**Background**

A specialist robot maker sells through dealers, who install the machines and look after them on site. Its next product is a six-axis industrial robot arm for cells that lift refrigeration compressors off pallets and set them on a conveyor. The drives' electronics stand in a separate cabinet. Gripper, fence and conveyor come from the dealer.

**Goals**

- Carry 40 kg, with the wrist centre reaching 2.55 m from the vertical axis.
- Work all the way round the arm. The tool must turn at least 360 degrees each way.
- Reach at least 150 degrees a second on the three main axes and 300 at the tool.
- Repeat a position within 0.1 mm.
- Hold the load in any pose when power fails. Staff must then be able to free each axis separately.
- Let a dealer change any motor without taking the arm's links apart.

**Constraints**

- 1,000 arms a year.
- Arm mass under 500 kg.
- Floor space within 600 by 800 mm, sockets included. Apart from the reaching arm itself, everything that turns at or below shoulder height stays within 450 mm of the vertical axis.
- The load may ask 132 N m of axes 4 and 5, and 68 N m of axis 6. An emergency stop puts 1,960 N on the tool face.
- Tool face to ISO 9409-1-100-6-M8. Floor plates take M16 bolts.
- The cabinet supplies 400 V and 24 V. The gripper needs 24 V signals and 8 bar air, available at the elbow.
- Oil rooms, motors and electrics sealed to IP67.
- The works builds cast and machined robots. Its lathe takes pieces up to about 0.7 m long, and it cannot grind gear teeth.

## Design

**What the stretched arm asks**

The worst steady case is the arm stretched level. The flange is then about 2.51 m from the shoulder, so the payload gives 40 × 9.81 × 2.51 = 985 N m. With the links I estimate 3,300 N m at axis 2 and about 1,050 N m at axis 3. The emergency stop is five times the payload's weight, 1,960 N at the flange.

I put the shoulder 175 mm ahead of the vertical axis, the elbow 1,095 mm from it, and the wrist centre 1,270 mm along a forearm that lies 175 mm above the elbow. Reach is 175 + 1,095 + √(1,270² + 175²) = 2,552 mm.

A counterweight could relieve axis 2. Inside the 450 mm circle its centre can lie at most 0.625 m behind the shoulder, so balancing half the moment takes 1,650 / (9.81 × 0.625) = 270 kg. That breaks the mass limit. I use a larger motor and reducer instead: 26 N m at stall through 162:1 gives 3,370 N m after losses, and 9,000 N m at peak. The steady margin is only about 2 % with the payload's centre at the flange, and gone if that lies 0.2 m further out. This stays open: the links must be weighed and the motor's heating worked out over the buyer's cycle, or axis 2 needs a larger motor.

Axis 3 has a 3.5 kW motor on a 145:1 reducer, held to the reducer's rating of 1,225 N m. Both motors lie on their axes, each with the reducer's input gear shrunk onto its shaft.

Axis 1 cannot be built that way, because the harness should rise through its centre; outside, it would have to wrap round the base. The motor therefore stands beside the axis and drives a hollow 57:1 reducer through a pinion, an idler and a centre gear, 130:1 in all. Eight lines fill about 600 mm² of the 49 mm opening, a third of it. Half a turn twists 0.6 m of cable by 300 degrees a metre, and the cable is rated for 360. With the arm stretched I estimate 740 kg m² about this axis, so the 3,400 N m peak gives 4.6 rad/s² and full speed in about 0.7 s.

Reducers 1 and 2 share case and main bearings. I order them for a tilting moment of 7,050 N m, and 14,100 N m momentarily, against estimates of 6,850 and 14,090. There is practically no reserve in a stop, so the controller's braking must be verified before release.

A fixed stop pin and its lug would together take about 17 degrees out of the full circle. I hang the 30 mm pin on a cross screw. The lug swings it 18 degrees to the end of its pocket, and axis 1 keeps its 360 degrees.

**Three motions through one forearm**

The motors of axes 5 and 6 weigh 3.7 kg each. In the wrist they would add 7.4 × 9.81 × 1.28 = 93 N m at the shoulder, and dropping the long shafts would give back 4.1 × 9.81 × 1.73 = 70. Weight alone does not settle it, but the motor cables would have to follow axis 4 through 400 degrees each way. So all three wrist motors sit in the elbow. A hollow shaft drives axis 5 and a 12 mm rod inside it drives axis 6; bevels and spur gears then bring the first into the bend axis and the second round it.

The compact reducer of axis 5 would also be strong enough for axis 4, but its bore is 32 mm and the hollow shaft's rear bearing is 42 mm outside. Axis 4 gets two spur stages instead: 125/16 × 88/14 = 49:1. Spur gears have play, so lay shafts are made in grades of tooth thickness and picked to leave 0.04 mm. At the last wheel's 88 mm radius that is 1.6 minutes of arc, or 0.06 mm at the flange with the wrist bent square. Run-out swings it a little further.

| Axis | Asked, N m | Rated, N m | Peak, N m |
|---|---|---|---|
| 4 | 132 | 149 | 440 |
| 5 | 132 | 200 | 590 |
| 6 | 68 | 80 | 160 |

The price is coupling. Motors 5 and 6 must turn along with axis 4, and motor 6 with axis 5, and the controller has to compensate.

**Castings, and a forearm longer than the lathe**

A thousand arms a year suits sand casting with milled seats. Machined faces carry 3 mm of stock and the walls have draft. Base, frame, lower arm and tilt body are ductile iron. Elbow housing, elbow cover, gear case and wrist housing are A356 aluminium, since their mass hangs far out; the tilt body is small.

The lower arm is a closed iron box, 222 by 118 mm at mid-length with 8 mm walls. Its section modulus there is about 250,000 mm³, so even the drive's 9,000 N m peak gives 36 MPa. Stiffness decides the metal: under the payload the elbow end tilts 0.00018 rad, which is 0.25 mm at the flange. Aluminium would make that 0.6 mm, and the arm would settle more slowly after each stop. Sixteen M16 screws on a 184 mm circle hold it by friction: 16 × 125 kN × 0.12 × 0.092 m = 22 kN m, over twice the peak torque.

The forearm is about 880 mm long, so it is made as a turned steel spindle, a steel tube and a cast-steel flare, welded through the full wall. After stress relief the journals are ground, and then the wrist face and its seats with the forearm running on them. At the tube's rear end the stop load gives 1,960 N × 1.005 m / 45,400 mm³ = 43 MPa.

Gears are case-hardened 16MnCr5. They are turned, and their teeth cut and hardened; an outside gear maker grinds the spur flanks and laps the bevels in pairs. Motors, reducers, bearings, seals and sockets are bought.

**Oil, water and cables**

Each oil room keeps air above the oil to take its expansion. Bearing seats in aluminium are bored tight enough to grip at 70 °C, except the forearm's two: 110 mm × 50 K × 9.5 × 10⁻⁶ = 0.05 mm takes up all their 0.05 mm, so they must be bored tighter. Water that runs down the middle of axis 1 leaves through a hole in the bottom plate; a slit rubber seal keeps it out of the connector box. The harness loops outside at shoulder and elbow and runs inside the lower arm between them. Six saddles take its weight off plugs and seals.

Every motor has a spring-applied brake. That of axis 2 holds 44 × 162 = 7,100 N m against 3,300. Six hold-to-release buttons on the base each free one brake, from a 24 V rail that a stop leaves on. If the cabinet is dead, a 24 V rescue pack plugs into the same poles.

**Building and servicing it**

The turret comes first: reducer 1 onto the base, then idler and frame, then cable tube. Reducer 2, motor 2 and the lower arm follow. The upper arm is built on a bench and lifted on. The harness is drawn down from the elbow with its plugs already fitted, and liners and seals are laid round it afterwards. Gauge pins in paired holes set the zero of each axis.

Motors 1 and 2 come off from outside. The other four lie behind one elbow cover with ten screws, but motor 3 narrows the way to motors 4 to 6 and may have to come out first.

**Check against the brief**

- Reach: met, 2,552 mm against 2,550. Payload: 40 kg at full stretch is not shown, with 2 % in hand on estimated weights; centred 0.2 m further out, as the 132 N m at axis 5 allow, it asks 3,380 N m of axis 2's 3,370, and a long rest at full stretch needs the brake.
- Wrist moments: met, as in the table; axis 4 has the least reserve, 13 %.
- Stop load: met in the lower arm, where even the 14,090 N m estimated for the bearings would give 14,090 N m / 250,000 mm³ = 56 MPa of the 250 at which common ductile iron yields, and in the forearm tube, with 43 of 355. Frame, elbow and wrist are still to be worked out. To be tested in the wrist and in the main bearings, which have almost no reserve and must be stronger if the weighed links ask more.
- Range: met, 360 degrees at the base and 400 each way at the tool, where 360 are asked.
- Speed: met but for axis 2 at full stretch, 175 degrees a second on the main axes (150 asked) and 360 at the tool (300). The fastest motor runs at 4,725 rpm of its 5,000. Peak torque is not available at full speed, and lifting the stretched, loaded arm that fast asks 12.6 kW of a 5.5 kW motor: brief at best, to be tested. Even 150 degrees a second take 10.8 kW, so the motor's torque curve must first show that it can, or it must grow.
- Repeatability of 0.1 mm: to be tested; play is the main risk, most of all in axis 1. Its two gear meshes have 0.08 mm each, which makes 0.16 / 50 / 57 × 2,690 = 0.15 mm at the stretched flange. Before release the idlers must be made in grades and picked as the lay shafts are, to leave 0.04 mm in each mesh and so halve this; with axis 4's play on top, about 0.13 mm is still left from side to side with the wrist bent square, or 0.07 either way.
- Holding and freeing the axes: met, the closest brake being that of axis 4 with 4.5 × 49 = 220 N m against 132, though axes 5 and 6 creep up to 3 degrees for each 100 that axis 4 or 5 is turned by hand. Before axis 2 or 3 is freed the arm must hang in a sling, or it falls.
- Motor exchange: met, with the order noted above; the arm must be propped first, since the brake leaves with the motor, and for every motor but the first the oil behind its flange must be drained.
- Mass: met, 443 kg of 500.
- Floor space: met, about 511 by 709 mm over the sockets, of 600 by 800. Turning radius: met, 400 mm of 450.
- Tool face, M16 floor bolts, 400 V and 24 V supplies, signals and air at the elbow: met.
- IP67: to be tested. The central cable way and the lower arm's hollow are drained, not sealed.
- Volume and works: met. The hollow shaft and its rod are about 1 m long, but only their ends are turned, with the rest of the bar inside the lathe's headstock. No other turned piece exceeds the lathe, and tooth finishing goes outside.

design.py (build123d, millimetres) builds the pieces and their assembly, and ends with product, the parts list, where each made piece names the folder of its shop programs. Its other words: bodies: what moves as one, the first standing still; joins: how the copies of a body hold; joints: a tree, each at 0 in the pose drawn; stops: copies that meet at the end of a range; couples: gears, screws, belts and cables; followers: pushed along until they touch; cables: drawn only; order: each copy with the way it comes from, and how far; show: about six seconds of the product at work; stands: false if it is held, hung or bolted down; mounted: what a wall, door or bench holds; pushed: stays until it is moved on; yearly: how many are made in a year; spec: the ratings, loads, sizes and flows of such a product; drives: what moves each axis; tools: tool points with their payload; tolerances: datums, sizes and fits that matter, by piece. Part 1 of 5:

FILE: design.py
"""Six-axis industrial robot, 40 kg at 2.55 m. Each link is drawn in its own frame: x forward, y left, z up."""
import math
from functools import cache
from typing import NamedTuple

from build123d import *

# A "way" such as "-Y" points out of the metal. Across X a point is (y, z), across Y (x, z), across Z (x, y); a third number rounds that corner.
ACROSS = {"X": ((0, 1, 0), (0, 0, 1), (1, 0, 0)), "Y": ((1, 0, 0), (0, 0, 1), (0, 1, 0)), "Z": ((1, 0, 0), (0, 1, 0), (0, 0, 1))}


def place(way, level, at=(0, 0), turn=0):
    """A place whose z points that way, and whose x is turned from the first axis across toward the second."""
    u, v, w = map(Vector, ACROSS[way[1]])
    a, b = polar(1, turn)
    return Plane(u * at[0] + v * at[1] + w * level, u * a + v * b, w if way[0] == "+" else -w).location


def polar(radius, angle, centre=(0, 0)):
    return centre[0] + radius * math.cos(math.radians(angle)), centre[1] + radius * math.sin(math.radians(angle))


def ring(d, count, start=0, centre=(0, 0)):
    return tuple(polar(d / 2, start + 360 * k / count, centre) for k in range(count))


def grid(us, vs):
    return tuple((u, v) for u in us for v in vs)


def oblong(u0, u1, v0, v1, r=0):
    return [(u0, v0, r), (u1, v0, r), (u1, v1, r), (u0, v1, r)]


def centred(width, height, r=0, at=(0, 0)):
    return oblong(at[0] - width / 2, at[0] + width / 2, at[1] - height / 2, at[1] + height / 2, r)


def octagon(u0, u1, v0, v1, cut, r=0):
    return [(u, v, r) for u, v in ((u0 + cut, v0), (u1 - cut, v0), (u1, v0 + cut), (u1, v1 - cut), (u1 - cut, v1), (u0 + cut, v1), (u0, v1 - cut), (u0, v0 + cut))]


def mirrored(points):
    """A whole outline from the half that begins and ends on the first axis."""
    return points + [(p[0], -p[1], *p[2:]) for p in reversed(points[1:-1])]


def crowned(u, v, cut, r):
    """An octagon whose two upright sides have draft from their middle."""
    side = [(u + (v - cut) / 40, 0, 0), (u, v - cut, r), (u - cut, v, r)]
    return mirrored(side + [(-a, b, c) for a, b, c in reversed(side)])


def grooved(floor, d, ends):
    """The corners of a groove in a turned profile."""
    return [(d / 2, ends[0]), (floor / 2, ends[0]), (floor / 2, ends[1]), (d / 2, ends[1])]


def swung(points, angle, centre=(0, 0)):
    return [(*polar(p[1], angle + 90, polar(p[0], angle, centre)), *p[2:]) for p in points]


class Holes(NamedTuple):
    """Like holes from one face. kind: drill, ream, tap, flat (a counterbore) or seat (a bored fit with a lead-in)."""
    way: str
    level: float
    at: tuple
    d: float
    depth: float
    kind: str = "drill"
    pitch: float = 0
    frame: Location = Location()

    def places(self, lift=0):
        return [self.frame * place(self.way, self.level, p) * Pos(0, 0, lift) for p in self.at]


class Gear(NamedTuple):
    """Teeth from z = 0 to width, then the hub. A paired gear is matched to its mate by the thickness of its teeth."""
    module: float
    teeth: int
    width: float
    bore: float = 0
    hub_d: float = 0
    hub: float = 0
    shift: float = 0
    paired: bool = False

    @property
    def backlash(self):
        return PAIRED_BACKLASH if self.paired else BACKLASH

    @property
    def radius(self):
        return self.module * self.teeth / 2

    @property
    def tip(self):
        return self.radius + self.module * (1 + self.shift)


class Bevel(NamedTuple):
    """A mitre gear under its apex; back and floor are the ends of its bore."""
    module: float
    teeth: int
    width: float
    bore: float
    hub_d: float
    back: float
    recess_d: float
    floor: float


class Motor(NamedTuple):
    side: float
    length: float
    flange: float
    pilot: float
    pcd: float
    screw: int
    shaft: float
    shaft_length: float
    end_screw: int
    key: float

    @property
    def end_tap(self):
        """The DIN 332-2 thread in the shaft's end."""
        return Holes("+Z", self.shaft_length, CENTRE, self.end_screw, 2 * self.end_screw + 4, "tap")


class Reducer(NamedTuple):
    """z runs toward the output from the flange's rear face."""
    flange_d: float
    flange: float
    body: float
    back: float
    front: float
    out: float
    carrier: float
    case_holes: tuple
    case_screw: int
    carrier_holes: tuple
    carrier_screw: int
    bore: float
    groove: float = -8
    dowel: tuple = ()


class Bearing(NamedTuple):
    bore: float
    d: float
    width: float

    @property
    def seat(self):
        return self.d - RING_PRESS

    @property
    def warm_seat(self):
        """In aluminium: it still grips at 70 C. The bearing has C3 clearance."""
        return round(self.seat - 0.00045 * self.d, 2)

    @property
    def sliding_seat(self):
        """H7: the outer ring of a floating bearing slides in it."""
        return self.d + RING_SLIDE

    @property
    def journal(self):
        return self.bore + RING_PRESS


# ---- Axes
POSE = (25, -20.5, 21.5, -33, -10, 0)
RANGES = ((-180, 180), (-90, 150), (-180, 75), (-400, 400), (-125, 120), (-400, 400))
SHOULDER = (175, 495)
LOWER_ARM = 1095
FOREARM_RISE = 175
FOREARM = 1270
FLANGE_FACE = 135
CENTRE = ((0, 0),)
ELBOW = (0, LOWER_ARM)
AXIS_4 = (0, FOREARM_RISE)

# ---- Shop sizes
STOCK = 3  # on the machined faces of castings
DRAFT = 1.5
LEAD = 0.5  # lead-in chamfer
EDGE_BREAK = 0.3  # on the outer edges of the castings' milled faces; the programs cut it, and it is not drawn
SHRINK = {12: 0.01, 19: 0.015, 24: 0.02, 25: 0.02, 32: 0.03, 76: 0.05}
BOND = 0.02  # play for retaining compound in the pinned bevels, which are turned by hand until the pin's holes meet
RING_PRESS = 0.01  # of bearing rings
RING_SLIDE, RING_FLOAT = 0.01, 1  # a floating bearing's play in its seat, and its room at each side
SLIP = 0.05  # clearance of pilots
BACKLASH = 0.04  # off each tooth, as finished. A gear maker hobs 0.1 full, and after hardening grinds the spur flanks crowned and laps the bevels in pairs; the programs cut them to size
# The last stage of axis 4 has 0.04 of play, which its run-out of 0.03 swings by 0.011 each way. Lay shafts come in grades of 0.02 in tooth thickness, and are picked to suit the wheel and the case as measured
PAIRED_BACKLASH = 0.02
MOTOR_SHIFT = 0.2  # each way: motors 4 to 6 are pushed into mesh until 0.01 of play is left, and then screwed tight
GASKET, SQUEEZED = 1.5, 1.3
PANEL_GASKET, PANEL_SQUEEZED = 3, 2.4  # thicker, for it lies on a face that stays as cast
OVERTRAVEL = 2  # degrees from the end of a range to its damper
PILOT = 8.5  # holes that hold a casting on the mill
PITCH = {3: 0.5, 4: 0.7, 5: 0.8, 6: 1, 8: 1.25, 10: 1.5, 12: 1.75, 16: 2}
CLEAR = {3: 3.4, 4: 4.5, 5: 5.5, 6: 6.6, 8: 9, 10: 11, 12: 13.5, 16: 18.5}
CAP_HEAD = {3: (5.5, 2.5), 4: (7, 3), 5: (8.5, 4), 6: (10, 5), 8: (13, 6), 10: (16, 8), 12: (18, 10), 16: (24, 14)}  # ISO 4762: head, socket
KEYS = {12: (4, 4, 2.5), 19: (6, 6, 3.5), 24: (8, 7, 4), 25: (6, 4, 2), 32: (10, 8, 5), 76: (8, 5, 3)}  # DIN 6885 by shaft: width, height, seat depth

# ---- Bought bearings, and drives that are built to the maker's order
LARGE_MOTOR = Motor(174, 245, 18, 130, 200, 12, 32, 60, 12, 50)
MOTOR_BEVEL = (44, 33)  # keeps its end within 400 of axis 1
MEDIUM_MOTOR = Motor(130, 265, 14, 110, 145, 8, 24, 55, 8, 45)
SMALL_MOTOR = Motor(80, 170, 8, 70, 90, 5, 19, 46, 6, 20)
# Its short shaft is bored for the pinion's stem, so the mesh lies 27 from the flange: 10 Nm of bending at the rated load of axis 4
FOREARM_MOTOR = SMALL_MOTOR._replace(shaft_length=19, end_screw=0, key=0)
MOTORS = {"Large": LARGE_MOTOR, "Medium": MEDIUM_MOTOR, "Forearm": FOREARM_MOTOR, "Small": SMALL_MOTOR}
REDUCER_1 = Reducer(295, 25, 250, 55, 66, 72, 220, ring(274, 16, 11.25), 12, ring(184, 12, 15), 12, 78, dowel=ring(184, 1))
REDUCER_2 = REDUCER_1._replace(bore=52, carrier_holes=ring(184, 16, 11.25), carrier_screw=16)  # its screws hold 22 kNm by friction
REDUCER_3 = Reducer(221, 20, 180, 42, 32, 38, 150, ring(201, 12, 15), 10, ring(120, 12, 15), 10, 42, dowel=ring(120, 1))
REDUCER_5 = Reducer(133, 12, 108, 6, 36, 40, 88, ring(121, 8, 22.5), 5, tuple(polar(35, a) for a in (65, 110, 155, 205, 250, 295)), 8, 32, 18)
REDUCER_6 = Reducer(104, 8, 68, 38, 10, 13, 56, ring(91, 8, 22.5), 5, ring(44, 10, 18), 6, 20, dowel=ring(23, 1))  # its screws hold 430 Nm, more than the brake
REDUCERS = {1: REDUCER_1, 2: REDUCER_2, 3: REDUCER_3, 5: REDUCER_5, 6: REDUCER_6}
THROUGH_BOLTS = {REDUCER_1: 80, REDUCER_5: 37}  # the length that they clamp
BEARING_3201 = Bearing(12, 32, 15.9)
BEARING_3203 = Bearing(17, 40, 17.5)
BEARING_NJ203 = Bearing(17, 40, 12)
NJ_RACE, NJ_RIBS, NJ_RIB, NJ_FLOAT = 22.1, (25, 32.4), 2, 0.25  # its inner raceway, the diameters and width of the rings' ribs, and the shaft's float toward each end
BEARING_6005 = Bearing(25, 47, 12)
BEARING_61805 = Bearing(25, 37, 7)
BEARING_61905 = Bearing(25, 42, 9)
BEARING_32916 = Bearing(80, 110, 20)
BEARING_61814 = Bearing(70, 90, 10)
FOREARM_SEAL = Bearing(95, 120, 10)
TILT_SEAL = Bearing(70, 80, 5)
TUBE_SEAL = Bearing(25, 40, 7)
FLARE_SEAL = Bearing(27, 42, 7)
ROD_SEAL = Bearing(12, 17, 3)
DOWEL, DOWEL_SLIP, DOWEL_DEPTH, DOWEL_CHAMFER = 8, 8.03, 10, 0.8
DIAMOND_LAND, DIAMOND_WIDTH, DIAMOND_NECK = 1.6, 5, (7.4, 1)  # the pins that clock the three main carriers bear on two lands only, and leave the centring to the pilot
DOWEL_POSITION = 0.04  # of the dowel holes in gear case and elbow housing, which are reamed in one set-up with the bearing seats
DIAMOND_SHANK = 8.02  # p6, tight in its H7 hole
ANVIL_WAY, ANVIL_WAY_5 = 72, 20  # bores in carriers 1 and 5: an anvil passes them, and backs the input shaft while its gear goes on
INPUT_WEB = 16  # under the head of the screw that draws a reducer's input gear onto its motor

# ---- Gears
CENTRE_GEAR = Gear(2, 50, 22, 76)
IDLER = Gear(2, 48, 20, BEARING_3203.d)
PINION_1 = Gear(2, 22, 22, 24, 38, 10)
PINION_4 = Gear(1, 16, 16, shift=0.3)
LAY_WHEEL = Gear(1, 125, 14, 24, 40, 10, -0.3)
LAY_PINION = Gear(2, 14, 31, shift=0.3, paired=True)
FOREARM_GEAR = Gear(2, 88, 28, 40, shift=-0.3, paired=True)
MOTOR_GEAR = Gear(1.5, 41, 10, 19, 32, 16)
TUBE_GEAR = Gear(1.5, 39, 10, 25, 36, 50)
ROD_GEAR = Gear(1.5, 39, 10, 12, 22, 5)
WRIST_PINION = Gear(2, 37, 10, 12, 26, 6)
WRIST_WHEEL = Gear(2, 71, 10, 12, 26, 6)
TUBE_BEVEL = Bevel(2.5, 26, 9, 25, 36, 70, 32, 36)
LARGE_BEVEL = Bevel(2.5, 26, 9, 12, 24, 51, 32, 30)
SMALL_BEVEL = Bevel(2.5, 17, 8, 12, 24, 35, 20, 19)
PIN, PIN_FROM_BACK = 3, 4.5
PIN_AT = SMALL_BEVEL.back - PIN_FROM_BACK
WHEEL_HOLES = Holes("-Z", 0, ring(84, 6), 25, LAY_WHEEL.width + 1)

# ---- Calibration: at the zero of each axis, gauge pins in a pair of holes stand in line across the joint
MARK, MARK_BEARING = (4, 5, "ream"), -15
BASE_MARK = Holes("+Z", 172, (polar(218, MARK_BEARING),), *MARK)
FRAME_MARKS = [Holes("+X", 152, ((0, 195),), *MARK, frame=Rot(0, 0, MARK_BEARING)), Holes("+X", SHOULDER[0] + 174.5, ((-61, SHOULDER[1]),), *MARK)]
ARM_MARKS = [Holes("+X", 160.5, ((-80, 0),), *MARK), Holes("-X", -108, ((-165, LOWER_ARM),), *MARK)]
ELBOW_MARK = Holes("-X", -111.5, ((-108, 0),), *MARK)
NOSE_MARK, SPINDLE_MARK = Holes("+Z", FOREARM_RISE + 78, ((348, 0),), *MARK), Holes("+Y", 75.5, ((0, 364),), *MARK)
WRIST_MARK, TILT_MARK, FLANGE_MARK = Holes("+X", 88, ((53, 0),), *MARK), Holes("+Y", 52, ((97, 0),), *MARK), Holes("+X", 62.5, ((0, 128),), *MARK)

# ---- Harness clamps: a steel saddle squeezes a slit rubber liner round four lines. Each line has its diameter, and its lane across the liner
CLAMP_SHEET, CLAMP_WIDTH, CLAMP_ROOM, CLAMP_SPAN, CLAMP_EDGE = 2, 20, (52, 20), 74, 10
LINER_LENGTH, LINER_SQUEEZE, CABLE_GRIP, LINER_PIP = 24, 2, 0.4, 8
ARM_LINES = {"arm signal": (10, -17.5), "arm power": (14, -2.5), "air": (8, 11.5), "user": (4, 20.5)}
MOTOR_LINES = {"power 1": (11, -17.5), "power 2": (14, -2), "signal 2": (6, 11), "signal 1": (6, 20)}
LINERS = {"Arm liner": ARM_LINES, "Motor liner": MOTOR_LINES}

# ---- Base
BASE_FOOT, BASE_SEAT, BASE_TOP, BASE_LEDGE = 2, 123, 148, 10
BASE_SKIRT = [(0, BASE_FOOT), (206, BASE_FOOT), (203, 96, 8), (188, 122, 8), (160, 134), (159, BASE_TOP + STOCK), (0, BASE_TOP + STOCK)]
BASE_ROOM = [(0, -9), (193, -9), (192, BASE_LEDGE - STOCK), (172, BASE_LEDGE - STOCK), (172, 22), (191, 32, 5), (190, 86, 12), (170, 97, 8), (150, 97), (148, 88, 3), (128, 88, 3), (127, 97), (122, 97), (122, BASE_SEAT + STOCK),
             (146, BASE_SEAT + STOCK), (146, 160), (0, 160)]
FEET, FOOT_TOP = (0, 125, -125), 34
FOOT = [(170, -72), (268, -63, 6), (278, -46, 6), (278, 46, 6), (268, 63, 6), (170, 72)]
FLOOR_BOLTS = tuple(p for a in FEET for p in swung(grid([248], [-30, 30]), a))
RIBS, RIB_TOP = [22.5 * k for k in range(-7, 8)], 140
STOP_LUG = [(100, oblong(-232, -164, -24, 24, 3)), (172, oblong(-232, -172, -10, 10, 3))]  # meets the stop pin
BOX, BOX_TOP, BOX_REAR = oblong(-393, -222, -140, 140, 10), 176, -395
BOX_MOUTH = oblong(-371, -244, -117, 117, 8)
BOX_WINDOW = oblong(-104, 104, 38, 148, 8)
BOX_EXIT, BOX_EXIT_AT, BOX_EXIT_FACE = (196, 50, 10), (0, 59), -208  # toward axis 1
LID, PANEL, SHEET = oblong(-402, -226, -138, 138, 6), oblong(-122, 122, 20, 166, 6), 4
LID_HOLES = Holes("+Z", BOX_TOP, grid([-372, -308, -244], [-126, 126]) + grid([-380, -235], [-42, 42]), 6, 10, "tap")
PANEL_HOLES = Holes("-X", BOX_REAR, grid([-113, 0, 113], [29, 157]) + grid([-113, 113], [93]), 6, 10, "tap")
BOTTOM_HOLES = Holes("-Z", BASE_LEDGE, ring(364, 18, 10), 6, 10, "tap")
EARTH_HOLE = Holes("+Z", 40, grid([-310], [-84, -108, 108]), 6, 11, "tap")
BOX_CLAMPS = grid([-270], [-64, 32])  # on a rib behind the harness seal
BOX_CLAMP_HOLES = Holes("+Z", 46, tuple(p for at in BOX_CLAMPS for p in ring(CLAMP_SPAN, 2, 90, at)), 6, 12, "tap")
BOX_RIB = oblong(-283, -257, -113, 80, 4)
BOX_RECESS, BOX_RECESS_FLOOR = oblong(-364, -317, 134, 150, 3), 153  # in both sides, under the lid
BOX_NOTCH, BOX_NOTCH_TOP = oblong(-410, -312, 127, 150, 3), 37  # in both rear corners
CASE_1_HOLES = Holes("+Z", BASE_SEAT, REDUCER_1.case_holes, 12, 30, "tap")
BASE_CUTS = [Holes("+Z", BASE_TOP, CENTRE, 298, BASE_TOP - BASE_SEAT, "flat"), Holes("+Z", BASE_SEAT, CENTRE, REDUCER_1.body, 27, "seat"), CASE_1_HOLES, LID_HOLES]
BOTTOM_SEAT = Holes("-Z", BASE_LEDGE - STOCK, CENTRE, 384, STOCK, "flat")
FOOT_SPOTS = Holes("+Z", FOOT_TOP + 2, FLOOR_BOLTS, 33, 2, "flat")
BASE_DRILLED = [Holes("+Z", FOOT_TOP, FLOOR_BOLTS, CLEAR[16], 36), Holes("+Z", FOOT_TOP + 2, tuple(polar(260, a) for a in FEET), 16, 38, "ream"),
                Holes("+Z", RIB_TOP, tuple(polar(174, a) for a in RIBS), 10, 14, "tap"), Holes("+X", FOOT[2][0], grid([-30, 30], [17]), 8, 8, "tap"),
                Holes("+Z", FOOT_TOP + 6, ((260, 55),), 4, 12), PANEL_HOLES, BOTTOM_HOLES, EARTH_HOLE, BOX_CLAMP_HOLES, BASE_MARK]
DRAIN_PORT = Holes("-Z", -REDUCER_1.back, (polar(117.5, 135),), 8, 6, "flat", 1)  # at the lowest point of the oil of axis 1

# ---- Frame
TURRET_FOOT, TURRET_SEAT, TURRET_TOP = 166, BASE_SEAT + REDUCER_1.out, 305
TURRET = [(0, TURRET_FOOT), (143, TURRET_FOOT), (152, 184, 14), (152, 292, 26), (0, 301)]
TURRET_ROOM = [(0, 150), (130, 150), (130, 191), (107, 191), (107, 192), (76, 192), (76, 229, 4), (106, 229, 4), (110, 211, 4), (139, 211, 6), (139, 281, 18), (27, 281), (27, 320), (0, 320)]
MOTOR_1_ANGLE = 172
IDLER_AT = polar(CENTRE_GEAR.radius + IDLER.radius, MOTOR_1_ANGLE)
MOTOR_1_AT = polar(IDLER.radius + PINION_1.radius, MOTOR_1_ANGLE, IDLER_AT)
TRAIN_1 = TURRET_TOP - MEDIUM_MOTOR.shaft_length
MOTOR_1_WAY = 104  # the idler goes in through it and lies on its boss
IDLER_SEAT = TRAIN_1 + 1
AXLE_HOLE, AXLE_TAP = Holes("+Z", TURRET_TOP, (IDLER_AT,), 22, 26, "seat"), Holes("+Z", IDLER_SEAT, (IDLER_AT,), 10, 19, "tap")
IDLER_FACE = Holes("+Z", IDLER_SEAT + STOCK, (IDLER_AT,), 30, STOCK, "flat")
DRUM_FACE, DRUM_SEAT, DRUM_BOSS, MOTOR_2_FACE = -70, -4, 84, 90
DRUM = [(0, DRUM_FACE), (174, DRUM_FACE, 3), (176, 0), (175, 40, 6), (162, 56, 6), (139, 56, 8), (137, DRUM_BOSS, 9), (0, DRUM_BOSS)]
DRUM_ROOM = [(0, -90), (154, -90), (152, DRUM_SEAT - STOCK), (122, DRUM_SEAT - STOCK), (122, 12), (127, 13), (127, 32, 3), (151, 32, 4), (151, 45, 4), (127, 45, 3), (127, 58, 4), (62, 58), (62, 100), (0, 100)]
NECK = [(8, 470), (48, 335, 40), (36, 280), (128, 206), (146, 212, 8), (306, 388), (175, 495)]
NECK_ROOM = [(66, 256, 6), (128, 256, 6), (140, 291, 8), (176, 297, 6), (208, 330, 4), (165, 326, 40), (110, 340, 40), (66, 368, 6)]
EYE = [(60, 520), (130, 662), (-42, 662, 26), (-46, 590, 30), (4, 500)]
EYE_HOLE = [(-24, 590, 10), (0, 590, 8), (40, 644, 8), (-24, 644, 12)]
# The stop pin hangs on a screw. The base's lug swings it to the end of its pocket, so axis 1 stops 1.6 degrees beyond 180 either way
STOP_PIN_AT, STOP_PIN_D, STOP_PIVOT, STOP_SWING = (190, 0), 30, 262, 18
STOP_MOUTH, STOP_FLOOR, STOP_FRONT, STOP_FACE = 228, 279, 218, oblong(170, 232, -54, 54, 10)
STOP_POCKET = centred(STOP_PIN_D + 0.4, round(STOP_PIN_D / math.cos(math.radians(STOP_SWING)) + 2 * (STOP_PIVOT - STOP_MOUTH) * math.tan(math.radians(STOP_SWING)), 2), 11, STOP_PIN_AT)
PIVOT_HOLE = Holes("+X", STOP_FRONT, ((0, STOP_PIVOT),), 12.2, 15)
PIVOT_TAP = Holes("+X", STOP_POCKET[0][0], PIVOT_HOLE.at, 12, 20, "tap")
MOTOR_1_HOLES = Holes("+Z", TURRET_TOP, ring(MEDIUM_MOTOR.pcd, 4, MOTOR_1_ANGLE + 45, MOTOR_1_AT), 8, 14, "tap")
MOTOR_2_HOLES = Holes("+Y", MOTOR_2_FACE, ring(LARGE_MOTOR.pcd, 4, 45, SHOULDER), 12, 20, "tap")
CARRIER_1_HOLES = Holes("-Z", TURRET_SEAT, REDUCER_1.carrier_holes, 12, 23, "tap")
CASE_2_HOLES = Holes("-Y", DRUM_SEAT, swung(REDUCER_2.case_holes, 0, SHOULDER), 12, 23, "tap")
# No oil room is filled to the top: the air over the oil takes its growth. That of axis 2 stands 45 under the lower edge of the upper hole
DRUM_PLUGS = Holes("+Y", DRUM_BOSS - 2, ring(226, 2, 90, SHOULDER), 16, 28, "tap", 1.5)
TURRET_PLUG = Holes("+Y", 148, ((0, 246),), 16, 14, "tap", 1.5)
POST_HOLE = Holes("+Y", 66, ((24, 590),), 8, 16, "tap")
DECK, DECK_TOP, DECK_CLAMP = (-92, 26), 304, (-28, 120)  # carries a harness clamp on each side of axis 1, and falls toward both by its draft
DECK_SIDES = {side: Pos(0, 0, DECK_TOP) * Rot(-side * DRAFT, 0, 0) * Pos(DECK_CLAMP[0], side * DECK_CLAMP[1]) for side in (-1, 1)}
DECK_HOLES = [Holes("+Z", 0, ring(CLAMP_SPAN, 2), 6, 12, "tap", frame=at) for at in DECK_SIDES.values()]
FILLERS = Holes("+Z", DECK_TOP - 0.5, ((-55, 42), (9, 70)), 10, 25, "tap", 1)  # the oil of axis 1 stands 32 under their mouths and covers its gears
TURRET_TAPS = [Holes("+X", 152, ((0, 262),), 8, 10, "tap", frame=Rot(0, 0, angle)) for angle in (214, 230)]  # for the user's cable bracket
NECK_SLOT, NECK_SLOT_FLOOR = centred(28, 14, 7, (238, -20)), 322
TURRET_HOLE = Holes("+X", 152, ((0, 200),), 16, 12, "tap", frame=Rot(0, 0, 74))  # for an added stop
FRAME_EARTH = Holes("+Z", TURRET_TOP, ((-97, -61),), 6, 11, "tap")
FRAME_DOWEL = Holes("-Z", TURRET_SEAT, REDUCER_1.dowel, DOWEL_SLIP, DOWEL_DEPTH + 2, "ream")
FRAME_CUTS = [Holes("-Z", TURRET_SEAT - 4, CENTRE, REDUCER_1.carrier, 4, "seat"), CARRIER_1_HOLES,
              Holes("+Z", TURRET_TOP, (MOTOR_1_AT,), MEDIUM_MOTOR.pilot, 6, "seat"), Holes("-Y", 58, (SHOULDER,), LARGE_MOTOR.pilot, 36, "seat"),
              Holes("-Z", 281, CENTRE, 60, 27, "seat"),
              Holes("-Y", DRUM_SEAT - STOCK, (SHOULDER,), 298, STOCK, "flat"), Holes("-Y", DRUM_SEAT, (SHOULDER,), REDUCER_2.body, 18, "seat"),
              Holes("+Y", MOTOR_2_FACE, (SHOULDER,), LARGE_MOTOR.pilot, 6, "seat"), MOTOR_2_HOLES,
              Holes("+Y", DRUM_BOSS, DRUM_PLUGS.at, 26, 2, "flat"), Holes("+Y", 155, TURRET_PLUG.at, 26, 7, "flat"), AXLE_HOLE, AXLE_TAP, FRAME_DOWEL]
FRAME_DRILLED = [CASE_2_HOLES, MOTOR_1_HOLES, DRUM_PLUGS, TURRET_PLUG, POST_HOLE, FILLERS, PIVOT_TAP, TURRET_HOLE, FRAME_EARTH, *DECK_HOLES, *TURRET_TAPS, *FRAME_MARKS]

# ---- Lower arm. Rows: z, half width, inner face, outer face
ARM_PARTING, ARM_WALL, ARM_INNER, ARM_OUTER, ARM_STEP = -158, 8, -92, -210, -153
ARM_ROWS = [(0, 154, -80, -174), (110, 141, -82, -186), (220, 128, -86, -200), (320, 120, ARM_INNER, ARM_OUTER), (560, 111, ARM_INNER, ARM_OUTER),
            (880, 104, ARM_INNER, ARM_OUTER), (LOWER_ARM, 102, ARM_INNER, -202)]
HUB_2_FACE, HUB_3_FACE = -72, -150
HUB_2 = [(0, HUB_2_FACE + STOCK), (160, HUB_2_FACE + STOCK), (162, ARM_PARTING), (161.5, -168, 5), (150, -178, 5), (0, -178)]
HUB_3 = [(0, HUB_3_FACE + STOCK), (87, HUB_3_FACE + STOCK), (88, ARM_STEP), (107.8, ARM_STEP), (108, ARM_PARTING), (107, -194, 5), (98, -206, 5), (0, -206)]
WINDOW, WINDOWS, CABLE_WINDOWS = (66, 96, 26), (465, 725), (385, 815)
PLUG_LIP, WINDOW_SLANT = 2, 35  # the harness crosses the outer wall at this angle
DAMPER = [(-23, -22, 3), (23, -22, 3), (23, 8, 6), (10, 22, 6), (-10, 22, 6), (-23, 8, 6)]
DAMPER_HEIGHT, DAMPER_GRIP, PAD_GRIP = 34, 10, 4
# The dampers of axis 2 lie in pockets, backed over their whole height. A lug meets 56 x 56 of one: 4.9 MPa with the stretched arm and its payload lying on it
BUFFER, BUFFER_AT = [(-10, -30, 8), (36, -30, 2), (36, 30, 2), (-10, 30, 8)], (45, 214)  # about its screw
BUFFER_FLOOR, BUFFER_TOP, BUFFER_GRIP = -104, -46, 50
BUFFER_CORES = grid([15], [-12, 12])  # blind from below, so that it cures through
BUFFER_BACK, LUG_END = BUFFER_AT[0] + BUFFER[0][0], BUFFER_FLOOR + 2
BUFFER_POCKET = [(BUFFER_BACK + 1, 178, 8), (170, 98), (170, 250), (BUFFER_BACK + 1, 245, 8)]
DAMPER_2_HOLES = Holes("+Y", BUFFER_FLOOR, grid([-BUFFER_AT[0], BUFFER_AT[0]], BUFFER_AT[1:]), 6, 14, "tap")
DAMPER_3_HOLES = Holes("+Y", -136, grid([-77, 77], [LOWER_ARM - 124]), 6, 14, "tap")
DAMPER_2_FACE, DAMPER_3_FACE = BUFFER_AT[0] + BUFFER[1][0], DAMPER_3_HOLES.at[1][0] + DAMPER[1][0]
ENDS_2, ENDS_3 = ((low - OVERTRAVEL, high + OVERTRAVEL) for low, high in RANGES[1:3])
# What the dampers meet on the frame and on the elbow, laid out from the arm at each end
LUG_FACE = DAMPER_2_FACE - 2  # at the frame's parting, from which its draft falls away
REAR_LUG = swung([(-LUG_FACE, 130), (-LUG_FACE, 242, 3), (-110, 238, 4), (-130, 150, 6), (-112, 118)], -ENDS_2[0], SHOULDER)
FRONT_LUG = swung([(LUG_FACE, 181, 3), (LUG_FACE, 242, 4), (102, 240, 4), (138, 192, 4)], -ENDS_2[1], SHOULDER)
FRONT_NOTCH = swung(oblong(-14, DAMPER_2_FACE + 1, 179, 256, 4), -ENDS_2[1], SHOULDER)
ELBOW_LUG = [*swung([(96, DAMPER_3_FACE), (146, DAMPER_3_FACE, 4), (146, 112, 4)], ENDS_3[1] - 90), *swung([(146, -112, 4), (146, -DAMPER_3_FACE, 4), (96, -DAMPER_3_FACE)], ENDS_3[0] - 90)]
PAD_HOLE = Holes("+X", 119, ((ARM_PARTING, 400),), 6, 14, "tap")
CLAMPS = (270, 935)
CLAMP_HOLES = Holes("-Y", ARM_OUTER - 10, grid([-CLAMP_SPAN / 2, CLAMP_SPAN / 2], CLAMPS), 6, 12, "tap")
CARRIER_2_HOLES = Holes("-Y", -101, REDUCER_2.carrier_holes, CLEAR[REDUCER_2.carrier_screw], 34)
CARRIER_3_HOLES = Holes("-Y", -174, swung(REDUCER_3.carrier_holes, 0, ELBOW), CLEAR[10], 29)
ARM_CUTS = [Holes("+Y", HUB_2_FACE, CENTRE, REDUCER_2.carrier, 4, "seat"), Holes("+Y", HUB_3_FACE, (ELBOW,), REDUCER_3.carrier, 4, "seat"),
            Holes("-Y", -103, CARRIER_2_HOLES.at, 28, 2, "flat"), Holes("-Y", -176, CARRIER_3_HOLES.at, 20, 2, "flat")]
ARM_DOWELS = [Holes("+Y", pilot.level - pilot.depth, swung(unit.dowel, 0, pilot.at[0]), DOWEL_SLIP, DOWEL_DEPTH + 2, "ream") for pilot, unit in zip(ARM_CUTS, (REDUCER_2, REDUCER_3))]
ARM_EARTH = Holes("-Y", -214, ((36, 228),), 6, 11, "tap")
ARM_SUNK = Holes("+Y", HUB_3_FACE + STOCK, CARRIER_3_HOLES.at[::4], 18, 14)  # for the heads of the screws that hold it while both seats are milled
ARM_DRAINS = Holes("-Y", -177, grid([-118, 118], [ARM_ROWS[1][0] + 3]), 8, 19)  # from the two lowest corners of the hollow
DRAIN_SPOTS = Holes("-Y", ARM_DRAINS.level - 9, ARM_DRAINS.at, 12, 9, "flat")  # give their drill a square start
ARM_TAPS = Holes("-Y", CLAMP_HOLES.level, grid([-57, 57], [520, 826]), 8, 8, "tap")  # for the user's equipment
ARM_DRILLED = [CARRIER_2_HOLES, CARRIER_3_HOLES, DAMPER_2_HOLES, DAMPER_3_HOLES, PAD_HOLE, CLAMP_HOLES, ARM_EARTH, ARM_DRAINS, ARM_TAPS, *ARM_DOWELS, *ARM_MARKS]

# ---- Elbow. Its skin is two rounded bodies, each given by facets: a point and the way that it faces
SEAM_ANGLE, SEAM_OFFSET = 140, 75
SEAM = Rot(0, 0, SEAM_ANGLE)  # across X of this frame, y runs toward the right rear
HOOD = [((230, 0, 0), (1, 0, 0)), ((0, 236, 0), (0, 1, 0)), ((187, -85, 0), (-0.05, -1, 0)), ((-57, 48, 333), (0.027, -0.022, 1)), ((-57, 48, 333), (-0.027, 0.022, 1)),
        ((100, 236, 303), (-0.01, 1, 1)), ((187, -85, 275), (-0.02, -1, 1)), ((-184, -19, 215), (-0.92, 0.08, 0.36)), ((-186, -19, 200), (-1, 0.07, 0)),
        ((-118, 100, 322), (-0.6, 0.05, 0.8)), ((-146, 236, 150), (-0.7, 0.7, 0)), ((-138, 236, 212), (-0.66, 0.7, 0.3)), ((-180, 0, 118), (-0.3, 0, -1))]
BELLY = [((125, 0, 0), (1, 0, 0)), ((0, 272, 0), (0, 1, 0)), ((0, -66, 0), (0, -1, 0)), ((0, 0, 190), (0, 0, 1)), ((125, 214, 0), (0.7, 0.7, 0)),
         ((100, 238, 0), (0.49, 0.87, 0)), ((103, 238, 155), (-0.11, 0.6, 0.8)), ((-166, 0, 110), (-0.97, 0.06, -0.22)), ((-162, 0, 110), (-1, 0.07, 0.1)),
         ((-112, 272, 30), (-0.74, 0.66, -0.16)), ((-57, 48, -104), (0.027, -0.022, -1)), ((-57, 48, -104), (-0.08, 0.07, -1)),
         ((-128, 0, -62), (-0.72, 0.08, -0.7)), ((0, 272, -48), (-0.1, 0.75, -0.66)), ((125, 0, -80), (0.7, 0, -0.7))]
ELBOW_ROUND, ELBOW_WALL, COVER_WALL = 14, 9, 5
SEAM_OPENING = [(110, 262, 9), (72, 310, 9), (-196, 310, 9), (-217, 285, 9), (-217, -55, 9), (-196, -79, 9), (28, -79, 9), (84, -28, 9), (110, 110, 9)]
SEAM_EDGE = [(45, -103, 9), (109, -65, 9), (129, -15, 9), (151, 120, 9), (151, 276, 9), (95, 331, 9), (-205, 332, 9), (-244, 302, 9), (-245, -102, 12)]
FLUTE = [(-8, -11, 8), (70, -20, 7), (70, 20, 7), (-8, 11, 8)]
FLUTES = [((-133, 320), 90), ((-21, 320), 90), ((-227, 288), 180), ((-227, 180), 180), ((-227, 84), 180), ((-227, -52), 180), ((-80, -90), 270),
          ((112, 55), 0), ((124, 160), 0), ((122, 266), 0)]  # screw, and the way that its flute opens
FRONT_WALL, MOTOR_WALL, GEAR_JOINT, NOSE_END = 125, 108, 187, 355
MOTOR_3_FACE, BOSS_3_FACE = -45, -116
GEAR_OUTLINE = [(236, 150, 8), (236, 303, 10), (212, 327, 10), (-36, 323, 10), (-106, 252, 14), (-106, 118, 14), (-52, 58, 14), (36, 58, 14)]
GEAR_ROOM = [(210, 172, 12), (210, 270, 12), (180, 299, 12), (-8, 299, 12), (-95, 214, 40), (-95, 135, 40), (-40, 81, 40), (36, 81, 40), (90, 118, 20)]
LAY_AT = polar(FOREARM_GEAR.radius + LAY_PINION.radius, 15, AXIS_4)  # lay shaft and wrist motors
MOTOR_4_AT = polar(LAY_WHEEL.radius + PINION_4.radius, 30, LAY_AT)
MOTOR_5_AT = polar(MOTOR_GEAR.radius + TUBE_GEAR.radius, 84, AXIS_4)
MOTOR_6_AT = polar(MOTOR_GEAR.radius + ROD_GEAR.radius, -54, AXIS_4)
WRIST_MOTORS = (MOTOR_4_AT, MOTOR_5_AT, MOTOR_6_AT)
ENTRY_FACE, ENTRY_PLATE, ENTRY_WINDOW = 137, oblong(2, 176, -58, 16, 6), oblong(18, 160, -42, 0, 8)
ENTRY_HOLES = Holes("+X", ENTRY_FACE, grid([10, 89, 168], [-50, 8]), 5, 10, "tap")
COVER_HOLES = Holes("+X", SEAM_OFFSET, tuple(p for p, _ in FLUTES), 6, 13, "tap", frame=SEAM)
GEAR_CASE_HOLES = Holes("+X", GEAR_JOINT, ((-30, 308), (50, 312), (125, 312), (222, 290), (223, 160), (132, 116), (42, 73), (-68, 91), (-88, 248)), 8, 16, "tap")
GEAR_CASE_DOWELS = ((170, 313), (-5, 69))
SIDE_PLUGS = Holes("+Y", 235, grid([140], [200, 262]), 10, 30, "tap", 1)  # with the forearm level, the oil of axis 4 reaches the upper one
# With the forearm 20 degrees above level, oil of axis 3 is pumped in at the rear plug until it shows at the front one, so air stays over it
BOSS_PLUGS = [Holes(way, side * 110, ((-80, 0),), 10, 13, "tap", 1) for way, side in (("+X", 1), ("-X", -1))]
FRONT_PLUG_SEAT = Holes("+X", BOSS_PLUGS[0].level + STOCK, BOSS_PLUGS[0].at, 18, STOCK, "flat")
REAR_PLUG_SEAT = centred(FRONT_PLUG_SEAT.d, 60, 0, BOSS_PLUGS[1].at[0])
CASE_3_HOLES = Holes("-Y", BOSS_3_FACE, REDUCER_3.case_holes, 10, 23, "tap")
MOTOR_3_HOLES = Holes("+Y", MOTOR_3_FACE, ring(MEDIUM_MOTOR.pcd, 4, 45), 8, 18, "tap")
WRIST_MOTOR_HOLES = Holes("-X", MOTOR_WALL, tuple(p for at in WRIST_MOTORS for p in ring(SMALL_MOTOR.pcd, 4, 45, at)), 5, 10, "tap")
LAY_REAR, LAY_FRONT = 114, 240
ELBOW_CUTS = [Holes("+X", FRONT_WALL, WRIST_MOTORS, SMALL_MOTOR.pilot + 2 * MOTOR_SHIFT, 21, "seat"), Holes("+X", FRONT_WALL, (LAY_AT,), BEARING_NJ203.warm_seat, FRONT_WALL - LAY_REAR, "seat"),
              Holes("+X", LAY_REAR, (LAY_AT,), 32, 1, "flat"), GEAR_CASE_HOLES, Holes("+X", GEAR_JOINT, GEAR_CASE_DOWELS, DOWEL, DOWEL_DEPTH, "ream"),
              Holes("-Y", BOSS_3_FACE, CENTRE, REDUCER_3.body, 20, "seat"), Holes("-Y", -71, CENTRE, MEDIUM_MOTOR.pilot, 30, "seat"), CASE_3_HOLES,
              COVER_HOLES, Holes("+Y", 237, SIDE_PLUGS.at, 18, 2, "flat"), SIDE_PLUGS]
ELBOW_BACK_FACES = [Holes("-X", MOTOR_WALL - 8, WRIST_MOTORS, 106, 8, "flat"), Holes("+Y", MOTOR_3_FACE + 8, CENTRE, 172, 8, "flat")]
ELBOW_TAPS = Holes("-Y", -81, grid([-100, 30], [225, 265]), 8, 12, "tap")  # for the user's equipment
ELBOW_DRILLED = [*BOSS_PLUGS, ELBOW_TAPS, MOTOR_3_HOLES, WRIST_MOTOR_HOLES, ENTRY_HOLES, ELBOW_MARK]
MOTOR_INPUTS = {REDUCER_2: (LARGE_MOTOR, DRUM_SEAT - MOTOR_2_FACE), REDUCER_3: (MEDIUM_MOTOR, BOSS_3_FACE - MOTOR_3_FACE)}
COVER_RIM, COVER_FACE, COVER_SEAT = SEAM_OFFSET + GASKET - STOCK, SEAM_OFFSET + SQUEEZED, SEAM_OFFSET + 9
COVER_SCREW_HOLES = Holes("-X", COVER_FACE, COVER_HOLES.at, CLEAR[6], 9, frame=SEAM)

# ---- Gear case
GEAR_FRONT = [(192, 170, 8), (192, 262, 10), (172, 282, 10), (-26, 280, 10), (-82, 226, 14), (-82, 132, 14), (-40, 90, 14), (30, 90, 14)]
GEAR_FRONT_X, GEAR_SCREW_SEAT = 250, 208
GEAR_POCKET = [(58, 122, 6), (186, 180, 10), (186, 266, 10), (132, 266, 10), (132, 182, 20), (112, 168, 20), (72, 168, 6)]  # lightens it round the lay shaft's seat
NUT_KEY_WAY = swung(oblong(50, 100, -7, 7), -18, AXIS_4)  # lets a key reach the lock nut's screw
SCREW_POCKET = [(-8.5, -8, 8), (40, -26, 8), (40, 26, 8), (-8.5, 8, 8)]
GEAR_PLUG = Holes("+X", 244, ((88, 288),), 10, 25, "tap", 1)  # lets the air out as the gears' oil is filled
GEAR_PLUG_SEAT = Holes("+X", GEAR_FRONT_X, GEAR_PLUG.at, 18, GEAR_FRONT_X - GEAR_PLUG.level, "flat")
NOSE = [(0, 225), (103, 225), (102, 246, 6), (90.5, 258, 20), (76, NOSE_END + STOCK), (0, NOSE_END + STOCK)]
REAR_CONE, FRONT_CONE = 232, 322  # where the forearm's bearings begin
GUIDE_HOLES = Holes("+X", 256, tuple(polar(102, a, AXIS_4) for a in (243, 262, 281)), 6, 10, "tap")
GUIDE = [(-64, 103, 4), (-78, 30, 5), (-20, 40, 10), (36, 66, 5), (30, 85, 4), (7, 78, 40), (-33, 84, 60)]
CUP_SEAT = BEARING_32916.d - 0.05  # P7: the aluminium still grips when it is warm
GEAR_CASE_CUTS = [Holes("-X", REAR_CONE - 2, (AXIS_4,), CUP_SEAT, 22, "seat"), Holes("-X", LAY_FRONT - 18, (LAY_AT,), BEARING_NJ203.warm_seat, 18, "seat"),
                  Holes("-X", LAY_FRONT, (LAY_AT,), 35, 2, "flat"), Holes("-X", GEAR_JOINT, GEAR_CASE_HOLES.at, CLEAR[8], 26), Holes("-X", GEAR_JOINT, GEAR_CASE_DOWELS, DOWEL_SLIP, DOWEL_DEPTH + 2, "ream"),
                  Holes("+X", NOSE_END, (AXIS_4,), FOREARM_SEAL.d, 11, "seat"), Holes("+X", NOSE_END - 11, (AXIS_4,), CUP_SEAT, NOSE_END - 11 - FRONT_CONE, "seat")]

# ---- Forearm. Turned profiles are (radius, x)
TUBE_START, TUBE_END, WRIST_JOINT, SPINDLE_END = 400, 1008, -185, 203
SOCKET, SPIGOT_LENGTH = 71, 20  # bored in both ends of the tube
SPIGOT = SOCKET - SLIP
WELD_ROOT = 1  # land under the 45 degree bevels; the welds fill these and are dressed flush, their beads are left off
FOREARM_PILOT, PILOT_PRESS, PILOT_END, WHEEL_WEB = 76, 0.02, 212, 12  # the forearm gear is tight on a pilot that is ground with the journals
FOREARM_GEAR_HOLES = Holes("-Z", SPINDLE_END, ring(60, 8), 8, 16, "tap")
FOREARM_GEAR_SCREWS = Holes("-Z", 0, FOREARM_GEAR_HOLES.at, CLEAR[8], WHEEL_WEB + 1)
WRIST_FLANGE = crowned(103, 80, 24, 10)
WRIST_SCREWS = grid([-82, 82], [-64, 64]) + grid([-64, 64], [-70, 70])
WRIST_DOWELS = ((0, 66), (20, -66))
WRIST_MOUTH = oblong(-91, 76, -42, 42, 4)
JOINT_RING = oblong(-96.5, 84, -49, 49, 12)  # the middle of the O-ring's groove
BRACKET_HOLES = Holes("+X", WRIST_JOINT, grid([-23, 23], [-21, 21]), 6, 10, "tap")
FLARE_SEAL_AT = WRIST_JOINT - BEARING_6005.width / 2 - 1 - FLARE_SEAL.width
FLARE_CUTS = [Holes("+X", WRIST_JOINT, CENTRE, BEARING_6005.seat, BEARING_6005.width / 2, "seat"), Holes("+X", WRIST_JOINT - BEARING_6005.width / 2, CENTRE, FLARE_SEAL.d, FLARE_SEAL.width + 1, "seat"),
              Holes("+X", WRIST_JOINT, WRIST_SCREWS, 8, 15, "tap"), Holes("+X", WRIST_JOINT, WRIST_DOWELS, DOWEL, DOWEL_DEPTH + 1), BRACKET_HOLES]

# ---- Wrist, about its centre
APEX = -(WRIST_PINION.radius + WRIST_WHEEL.radius)  # of the bevel gears
CHEEK, FORK, RIGHT_SEAT, LEFT_SEAT, COVER_BORE = 88, 42, -99, 82, 156
WRIST_SCREW_SEAT, REDUCER_5_SEAT, TILT_BEARING, REDUCER_6_SEAT, TILT_SIDE = -167, -58, 48, 102, 40
WRIST_NOTCH, WRIST_NOTCH_FLOOR = oblong(WRIST_SCREW_SEAT, WRIST_SCREW_SEAT + 14.2, 50, 100, 7), 56  # seats of the flange's screws
COVER_SCREWS = ring(166, 6, 30)
CASE_5_HOLES = Holes("-Y", REDUCER_5_SEAT, REDUCER_5.case_holes, 5, 10, "tap")
WRIST_PLUG = Holes("+Y", 90, ((-132, 32),), 10, 17, "tap", 1)  # with the forearm level and axis 4 at zero, the oil of the wrist reaches it
WRIST_VENT = Holes("+Y", 90, ((-132, -24),), 6, 17, "tap")
WRIST_CUTS = [Holes("-X", WRIST_JOINT, WRIST_SCREWS, CLEAR[8], 22), Holes("-X", WRIST_JOINT, WRIST_DOWELS, DOWEL_SLIP, DOWEL_DEPTH + 2, "ream"),
              Holes("-Y", RIGHT_SEAT, CENTRE, COVER_BORE, 8, "seat"), Holes("-Y", REDUCER_5_SEAT - STOCK, CENTRE, 136, STOCK, "flat"),
              Holes("-Y", REDUCER_5_SEAT, CENTRE, REDUCER_5.body, 17, "seat"), Holes("-Y", RIGHT_SEAT, COVER_SCREWS, 4, 7, "tap"),
              Holes("+Y", LEFT_SEAT, CENTRE, COVER_BORE, 8, "seat"), Holes("+Y", TILT_BEARING + 11, CENTRE, BEARING_61814.warm_seat, 11, "seat"),
              Holes("+Y", TILT_BEARING, CENTRE, TILT_SEAL.d, 7, "seat"), Holes("+Y", LEFT_SEAT, COVER_SCREWS, 4, 7, "tap")]
WRIST_DRILLED = [CASE_5_HOLES, WRIST_PLUG, WRIST_VENT, Holes("+Y", 90, grid([-132], [12, -38]), 6, 7, "tap"), WRIST_MARK]
TRUNNION_HOLES = Holes("+Y", TILT_SIDE, ring(58, 6, 30), 4, 11.5, "tap")
CARRIER_5_HOLES = Holes("-Y", -30, REDUCER_5.carrier_holes, 8, 15, "tap")
CASE_6_HOLES = Holes("+X", REDUCER_6_SEAT, REDUCER_6.case_holes, 5, 14, "tap")
TILT_WAY = Holes("-Y", CARRIER_5_HOLES.level, CENTRE, ANVIL_WAY_5, 8)  # lets the anvil of input 5 through, and later the oil
TILT_FACES = [Holes(way, side * (TILT_SIDE + STOCK), CENTRE, 124, STOCK, "flat") for way, side in (("-Y", -1), ("+Y", 1))]
TILT_CUTS = [Holes("+X", REDUCER_6_SEAT, CENTRE, REDUCER_6.body, REDUCER_6.back + 2, "seat"), CASE_6_HOLES,  # 7 of iron stand between its floor and the labyrinth
             Holes("-Y", -TILT_SIDE, CENTRE, REDUCER_5.body + 2, 7, "flat"), Holes("-Y", -33, CENTRE, REDUCER_5.carrier, 3, "seat"), CARRIER_5_HOLES,
             Holes("+Y", TILT_SIDE, CENTRE, 48, 28, "seat"), TRUNNION_HOLES]
TOOL_HOLES, TOOL_DOWEL, TOOL_RECESS, TOOL_FLOOR = ring(100, 6), (polar(50, 90),), 63, 126  # ISO 9409-1-100-6-M8
TOOL_FLANGE_SCREWS = Holes("+Z", 119.5, REDUCER_6.carrier_holes, CLEAR[6], 5)

TOOL_FLANGE_CUTS = [Holes("+Z", FLANGE_FACE, TOOL_HOLES, 8, 17, "tap"), Holes("+Z", FLANGE_FACE, TOOL_DOWEL, 8, 15, "ream"),
                    Holes("+Z", TOOL_FLOOR, REDUCER_6.carrier_holes, 11, 6.5, "flat"), TOOL_FLANGE_SCREWS, Holes("+Z", TOOL_FLOOR, CENTRE, 3, 12, "tap"),
                    Holes("+Z", TOOL_FLOOR, REDUCER_6.dowel, DOWEL_SLIP, DOWEL_DEPTH + 2, "ream"), FLANGE_MARK]
TOOL_FLANGE = [(0, 115), (28, 115), (28, 113), (28.5, 112.5), (36, 112.5), (38, 121), (61.5, 121), (62.5, 122), (62.5, FLANGE_FACE - 1), (61.5, FLANGE_FACE),
               (TOOL_RECESS / 2 + 1, FLANGE_FACE), (TOOL_RECESS / 2, FLANGE_FACE - 1), (TOOL_RECESS / 2, TOOL_FLOOR), (0, TOOL_FLOOR)]
COVER_GROOVE = (153.7, 155.8, (-4, -2))
COVER_SPIGOT = [(74.5, -6), (77.5, -6), (77.9, -5.2), *grooved(*COVER_GROOVE), (77.9, 0), (CHEEK, 0)]
FLAT_COVER = [(0, -3), (74.5, -3), *COVER_SPIGOT, (CHEEK, 6.5), (CHEEK - LEAD, 7), (0, 7)]
CONE_COVER = [(0, 24), (36, 24), (62, 13), (74.5, 4), *COVER_SPIGOT, (CHEEK, 6), (66, 18), (44, 27), (42, 30), (37, 30), (36, 29), (0, 29)]
WRIST_COVER_CUTS = [Holes("+Z", 12, COVER_SCREWS, 7.5, 9, "flat"), Holes("+Z", 3, COVER_SCREWS, CLEAR[4], 4)]
CONE_SCALLOP = Holes("+Z", 27, ((0, 55),), 14, 6, "flat")
COVER_PLUG = [Holes("+Z", 7, CENTRE, 15, 3, "flat"), Holes("+Z", 4, CENTRE, 10, 10, "tap", 1)]

# The front cone passes freely over thread and waist, and is tight on its own seat only; the rear one is a push fit, so that the nut can set the preload
SPINDLE_THREAD, THREAD_CREST, SPINDLE_WAIST = (80, 2, PILOT_END + LEAD, 229), 79.8, (79.4, REAR_CONE + 22, FRONT_CONE - 2)  # M80 x 2 - 6g
THREAD_RELIEF, SPINDLE_JOURNAL, SPINDLE_PILOT = (77, THREAD_CREST, (229, 233)), BEARING_32916.journal / 2, (FOREARM_PILOT + PILOT_PRESS) / 2
NUT_D, NUT_WIDTH, NUT_RECESS = 105, 18, 110  # KMK 16, and its room in the forearm gear
# Only the bearing behind its bevel locates the drive tube; the two in the spindle float, so that it may run warmer than the forearm
TUBE_BEARING_AT, STEADY_AT = SPINDLE_END + RING_FLOAT, 293  # both far from the weld
TUBE_SEAT, STEADY_SEAT = ((at - RING_FLOAT, at + size.width + RING_FLOAT) for at, size in ((TUBE_BEARING_AT, BEARING_61905), (STEADY_AT, BEARING_61805)))
TUBE_SEAL_AT = TUBE_SEAT[1] + 1
SPINDLE_BORE = [(16, STEADY_SEAT[1]), (BEARING_61805.sliding_seat / 2, STEADY_SEAT[1]), (BEARING_61805.sliding_seat / 2, STEADY_SEAT[0]), (19, STEADY_SEAT[0] - 1),
                (19, TUBE_SEAL_AT + TUBE_SEAL.width), (TUBE_SEAL.d / 2, TUBE_SEAL_AT + TUBE_SEAL.width), (TUBE_SEAL.d / 2, TUBE_SEAT[1]),
                (BEARING_61905.sliding_seat / 2, TUBE_SEAT[1]), (BEARING_61905.sliding_seat / 2, SPINDLE_END + LEAD)]
SPINDLE = [(21.5, SPINDLE_END), (37.5, SPINDLE_END), (SPINDLE_PILOT, SPINDLE_END + LEAD), (SPINDLE_PILOT, SPINDLE_THREAD[2]), (38.7, SPINDLE_THREAD[2]),
           (THREAD_CREST / 2, SPINDLE_THREAD[2] + 1.5), *grooved(*THREAD_RELIEF)[:3],
           (BEARING_32916.bore / 2, THREAD_RELIEF[2][1]), *grooved(SPINDLE_WAIST[0], BEARING_32916.bore, SPINDLE_WAIST[1:])[:3], (SPINDLE_JOURNAL, FRONT_CONE),
           (SPINDLE_JOURNAL, FRONT_CONE + 20), (46.5, FRONT_CONE + 20), (47.5, FRONT_CONE + 22), (47.5, NOSE_END + 1.5), (75, NOSE_END + 1.5), (76, NOSE_END + 2.5), (73, 379), (66, 388),
           (47, TUBE_START - 2), (45, TUBE_START), (SPIGOT / 2, TUBE_START), (SPIGOT / 2, TUBE_START + SPIGOT_LENGTH - 1), (SPIGOT / 2 - 1, TUBE_START + SPIGOT_LENGTH),
           (31, TUBE_START + SPIGOT_LENGTH), (16, TUBE_START - 20), *SPINDLE_BORE]  # the funnel leads the drive tube in
ROOT, TUBE_BORE = SOCKET / 2 + WELD_ROOT, 70
FOREARM_TUBE = [(SOCKET / 2, TUBE_START), (ROOT, TUBE_START), (45, TUBE_START + 45 - ROOT), (45, TUBE_START + 50), (41, TUBE_END - 41 + ROOT), (ROOT, TUBE_END), (SOCKET / 2, TUBE_END),
                *grooved(TUBE_BORE, SOCKET, (TUBE_END - SPIGOT_LENGTH - 1, TUBE_START + SPIGOT_LENGTH + 1))]
TUBE_FLAT = ((45.2, TUBE_START + 5), (43.6, TUBE_START + 50), (39.6, TUBE_END))
STEM, STEM_LENGTH, STEM_TEETH = 12, 24, MOTOR_WALL + FOREARM_MOTOR.shaft_length  # chilled in liquid nitrogen, the stem slides into the motor's shaft by hand, and is pinned
STEM_START, STEM_PIN = STEM_TEETH - STEM_LENGTH, STEM_TEETH - 9
STEM_PINION = [(0, STEM_START), (STEM / 2 - LEAD, STEM_START), (STEM / 2, STEM_START + LEAD), (STEM / 2, STEM_TEETH), (PINION_4.tip, STEM_TEETH),
               (PINION_4.tip, STEM_TEETH + PINION_4.width), (0, STEM_TEETH + PINION_4.width)]
LAY_WHEEL_AT, LAY_TEETH, LAY_JOURNAL = STEM_TEETH + 1, 189, BEARING_NJ203.journal / 2
LAY_COLLAR = LAY_WHEEL_AT + LAY_WHEEL.width + LAY_WHEEL.hub
LAY_NECK = (23.8, 2 * LAY_PINION.tip, (LAY_COLLAR + 12, LAY_TEETH))  # the hob runs out in it
LAY_SHAFT = [(0, LAY_REAR), (LAY_JOURNAL - LEAD, LAY_REAR), (LAY_JOURNAL, LAY_REAR + LEAD), (LAY_JOURNAL, LAY_REAR + 12), (11.5, LAY_REAR + 12), (12, LAY_REAR + 13), (12, LAY_COLLAR), (LAY_PINION.tip, LAY_COLLAR), *grooved(*LAY_NECK),
             (LAY_PINION.tip, LAY_TEETH + LAY_PINION.width), (12, LAY_TEETH + LAY_PINION.width), (12, LAY_FRONT - 12), (LAY_JOURNAL, LAY_FRONT - 12), (LAY_JOURNAL, LAY_FRONT - LEAD), (LAY_JOURNAL - LEAD, LAY_FRONT), (0, LAY_FRONT)]
TUBE_FOOT = ANVIL_WAY - 0.1
TUBE_GROOVE = (ANVIL_WAY - 3.2, TUBE_FOOT, (73, 75.7))
CABLE_WAY, CABLE_WAY_TOP = 26.5, 307
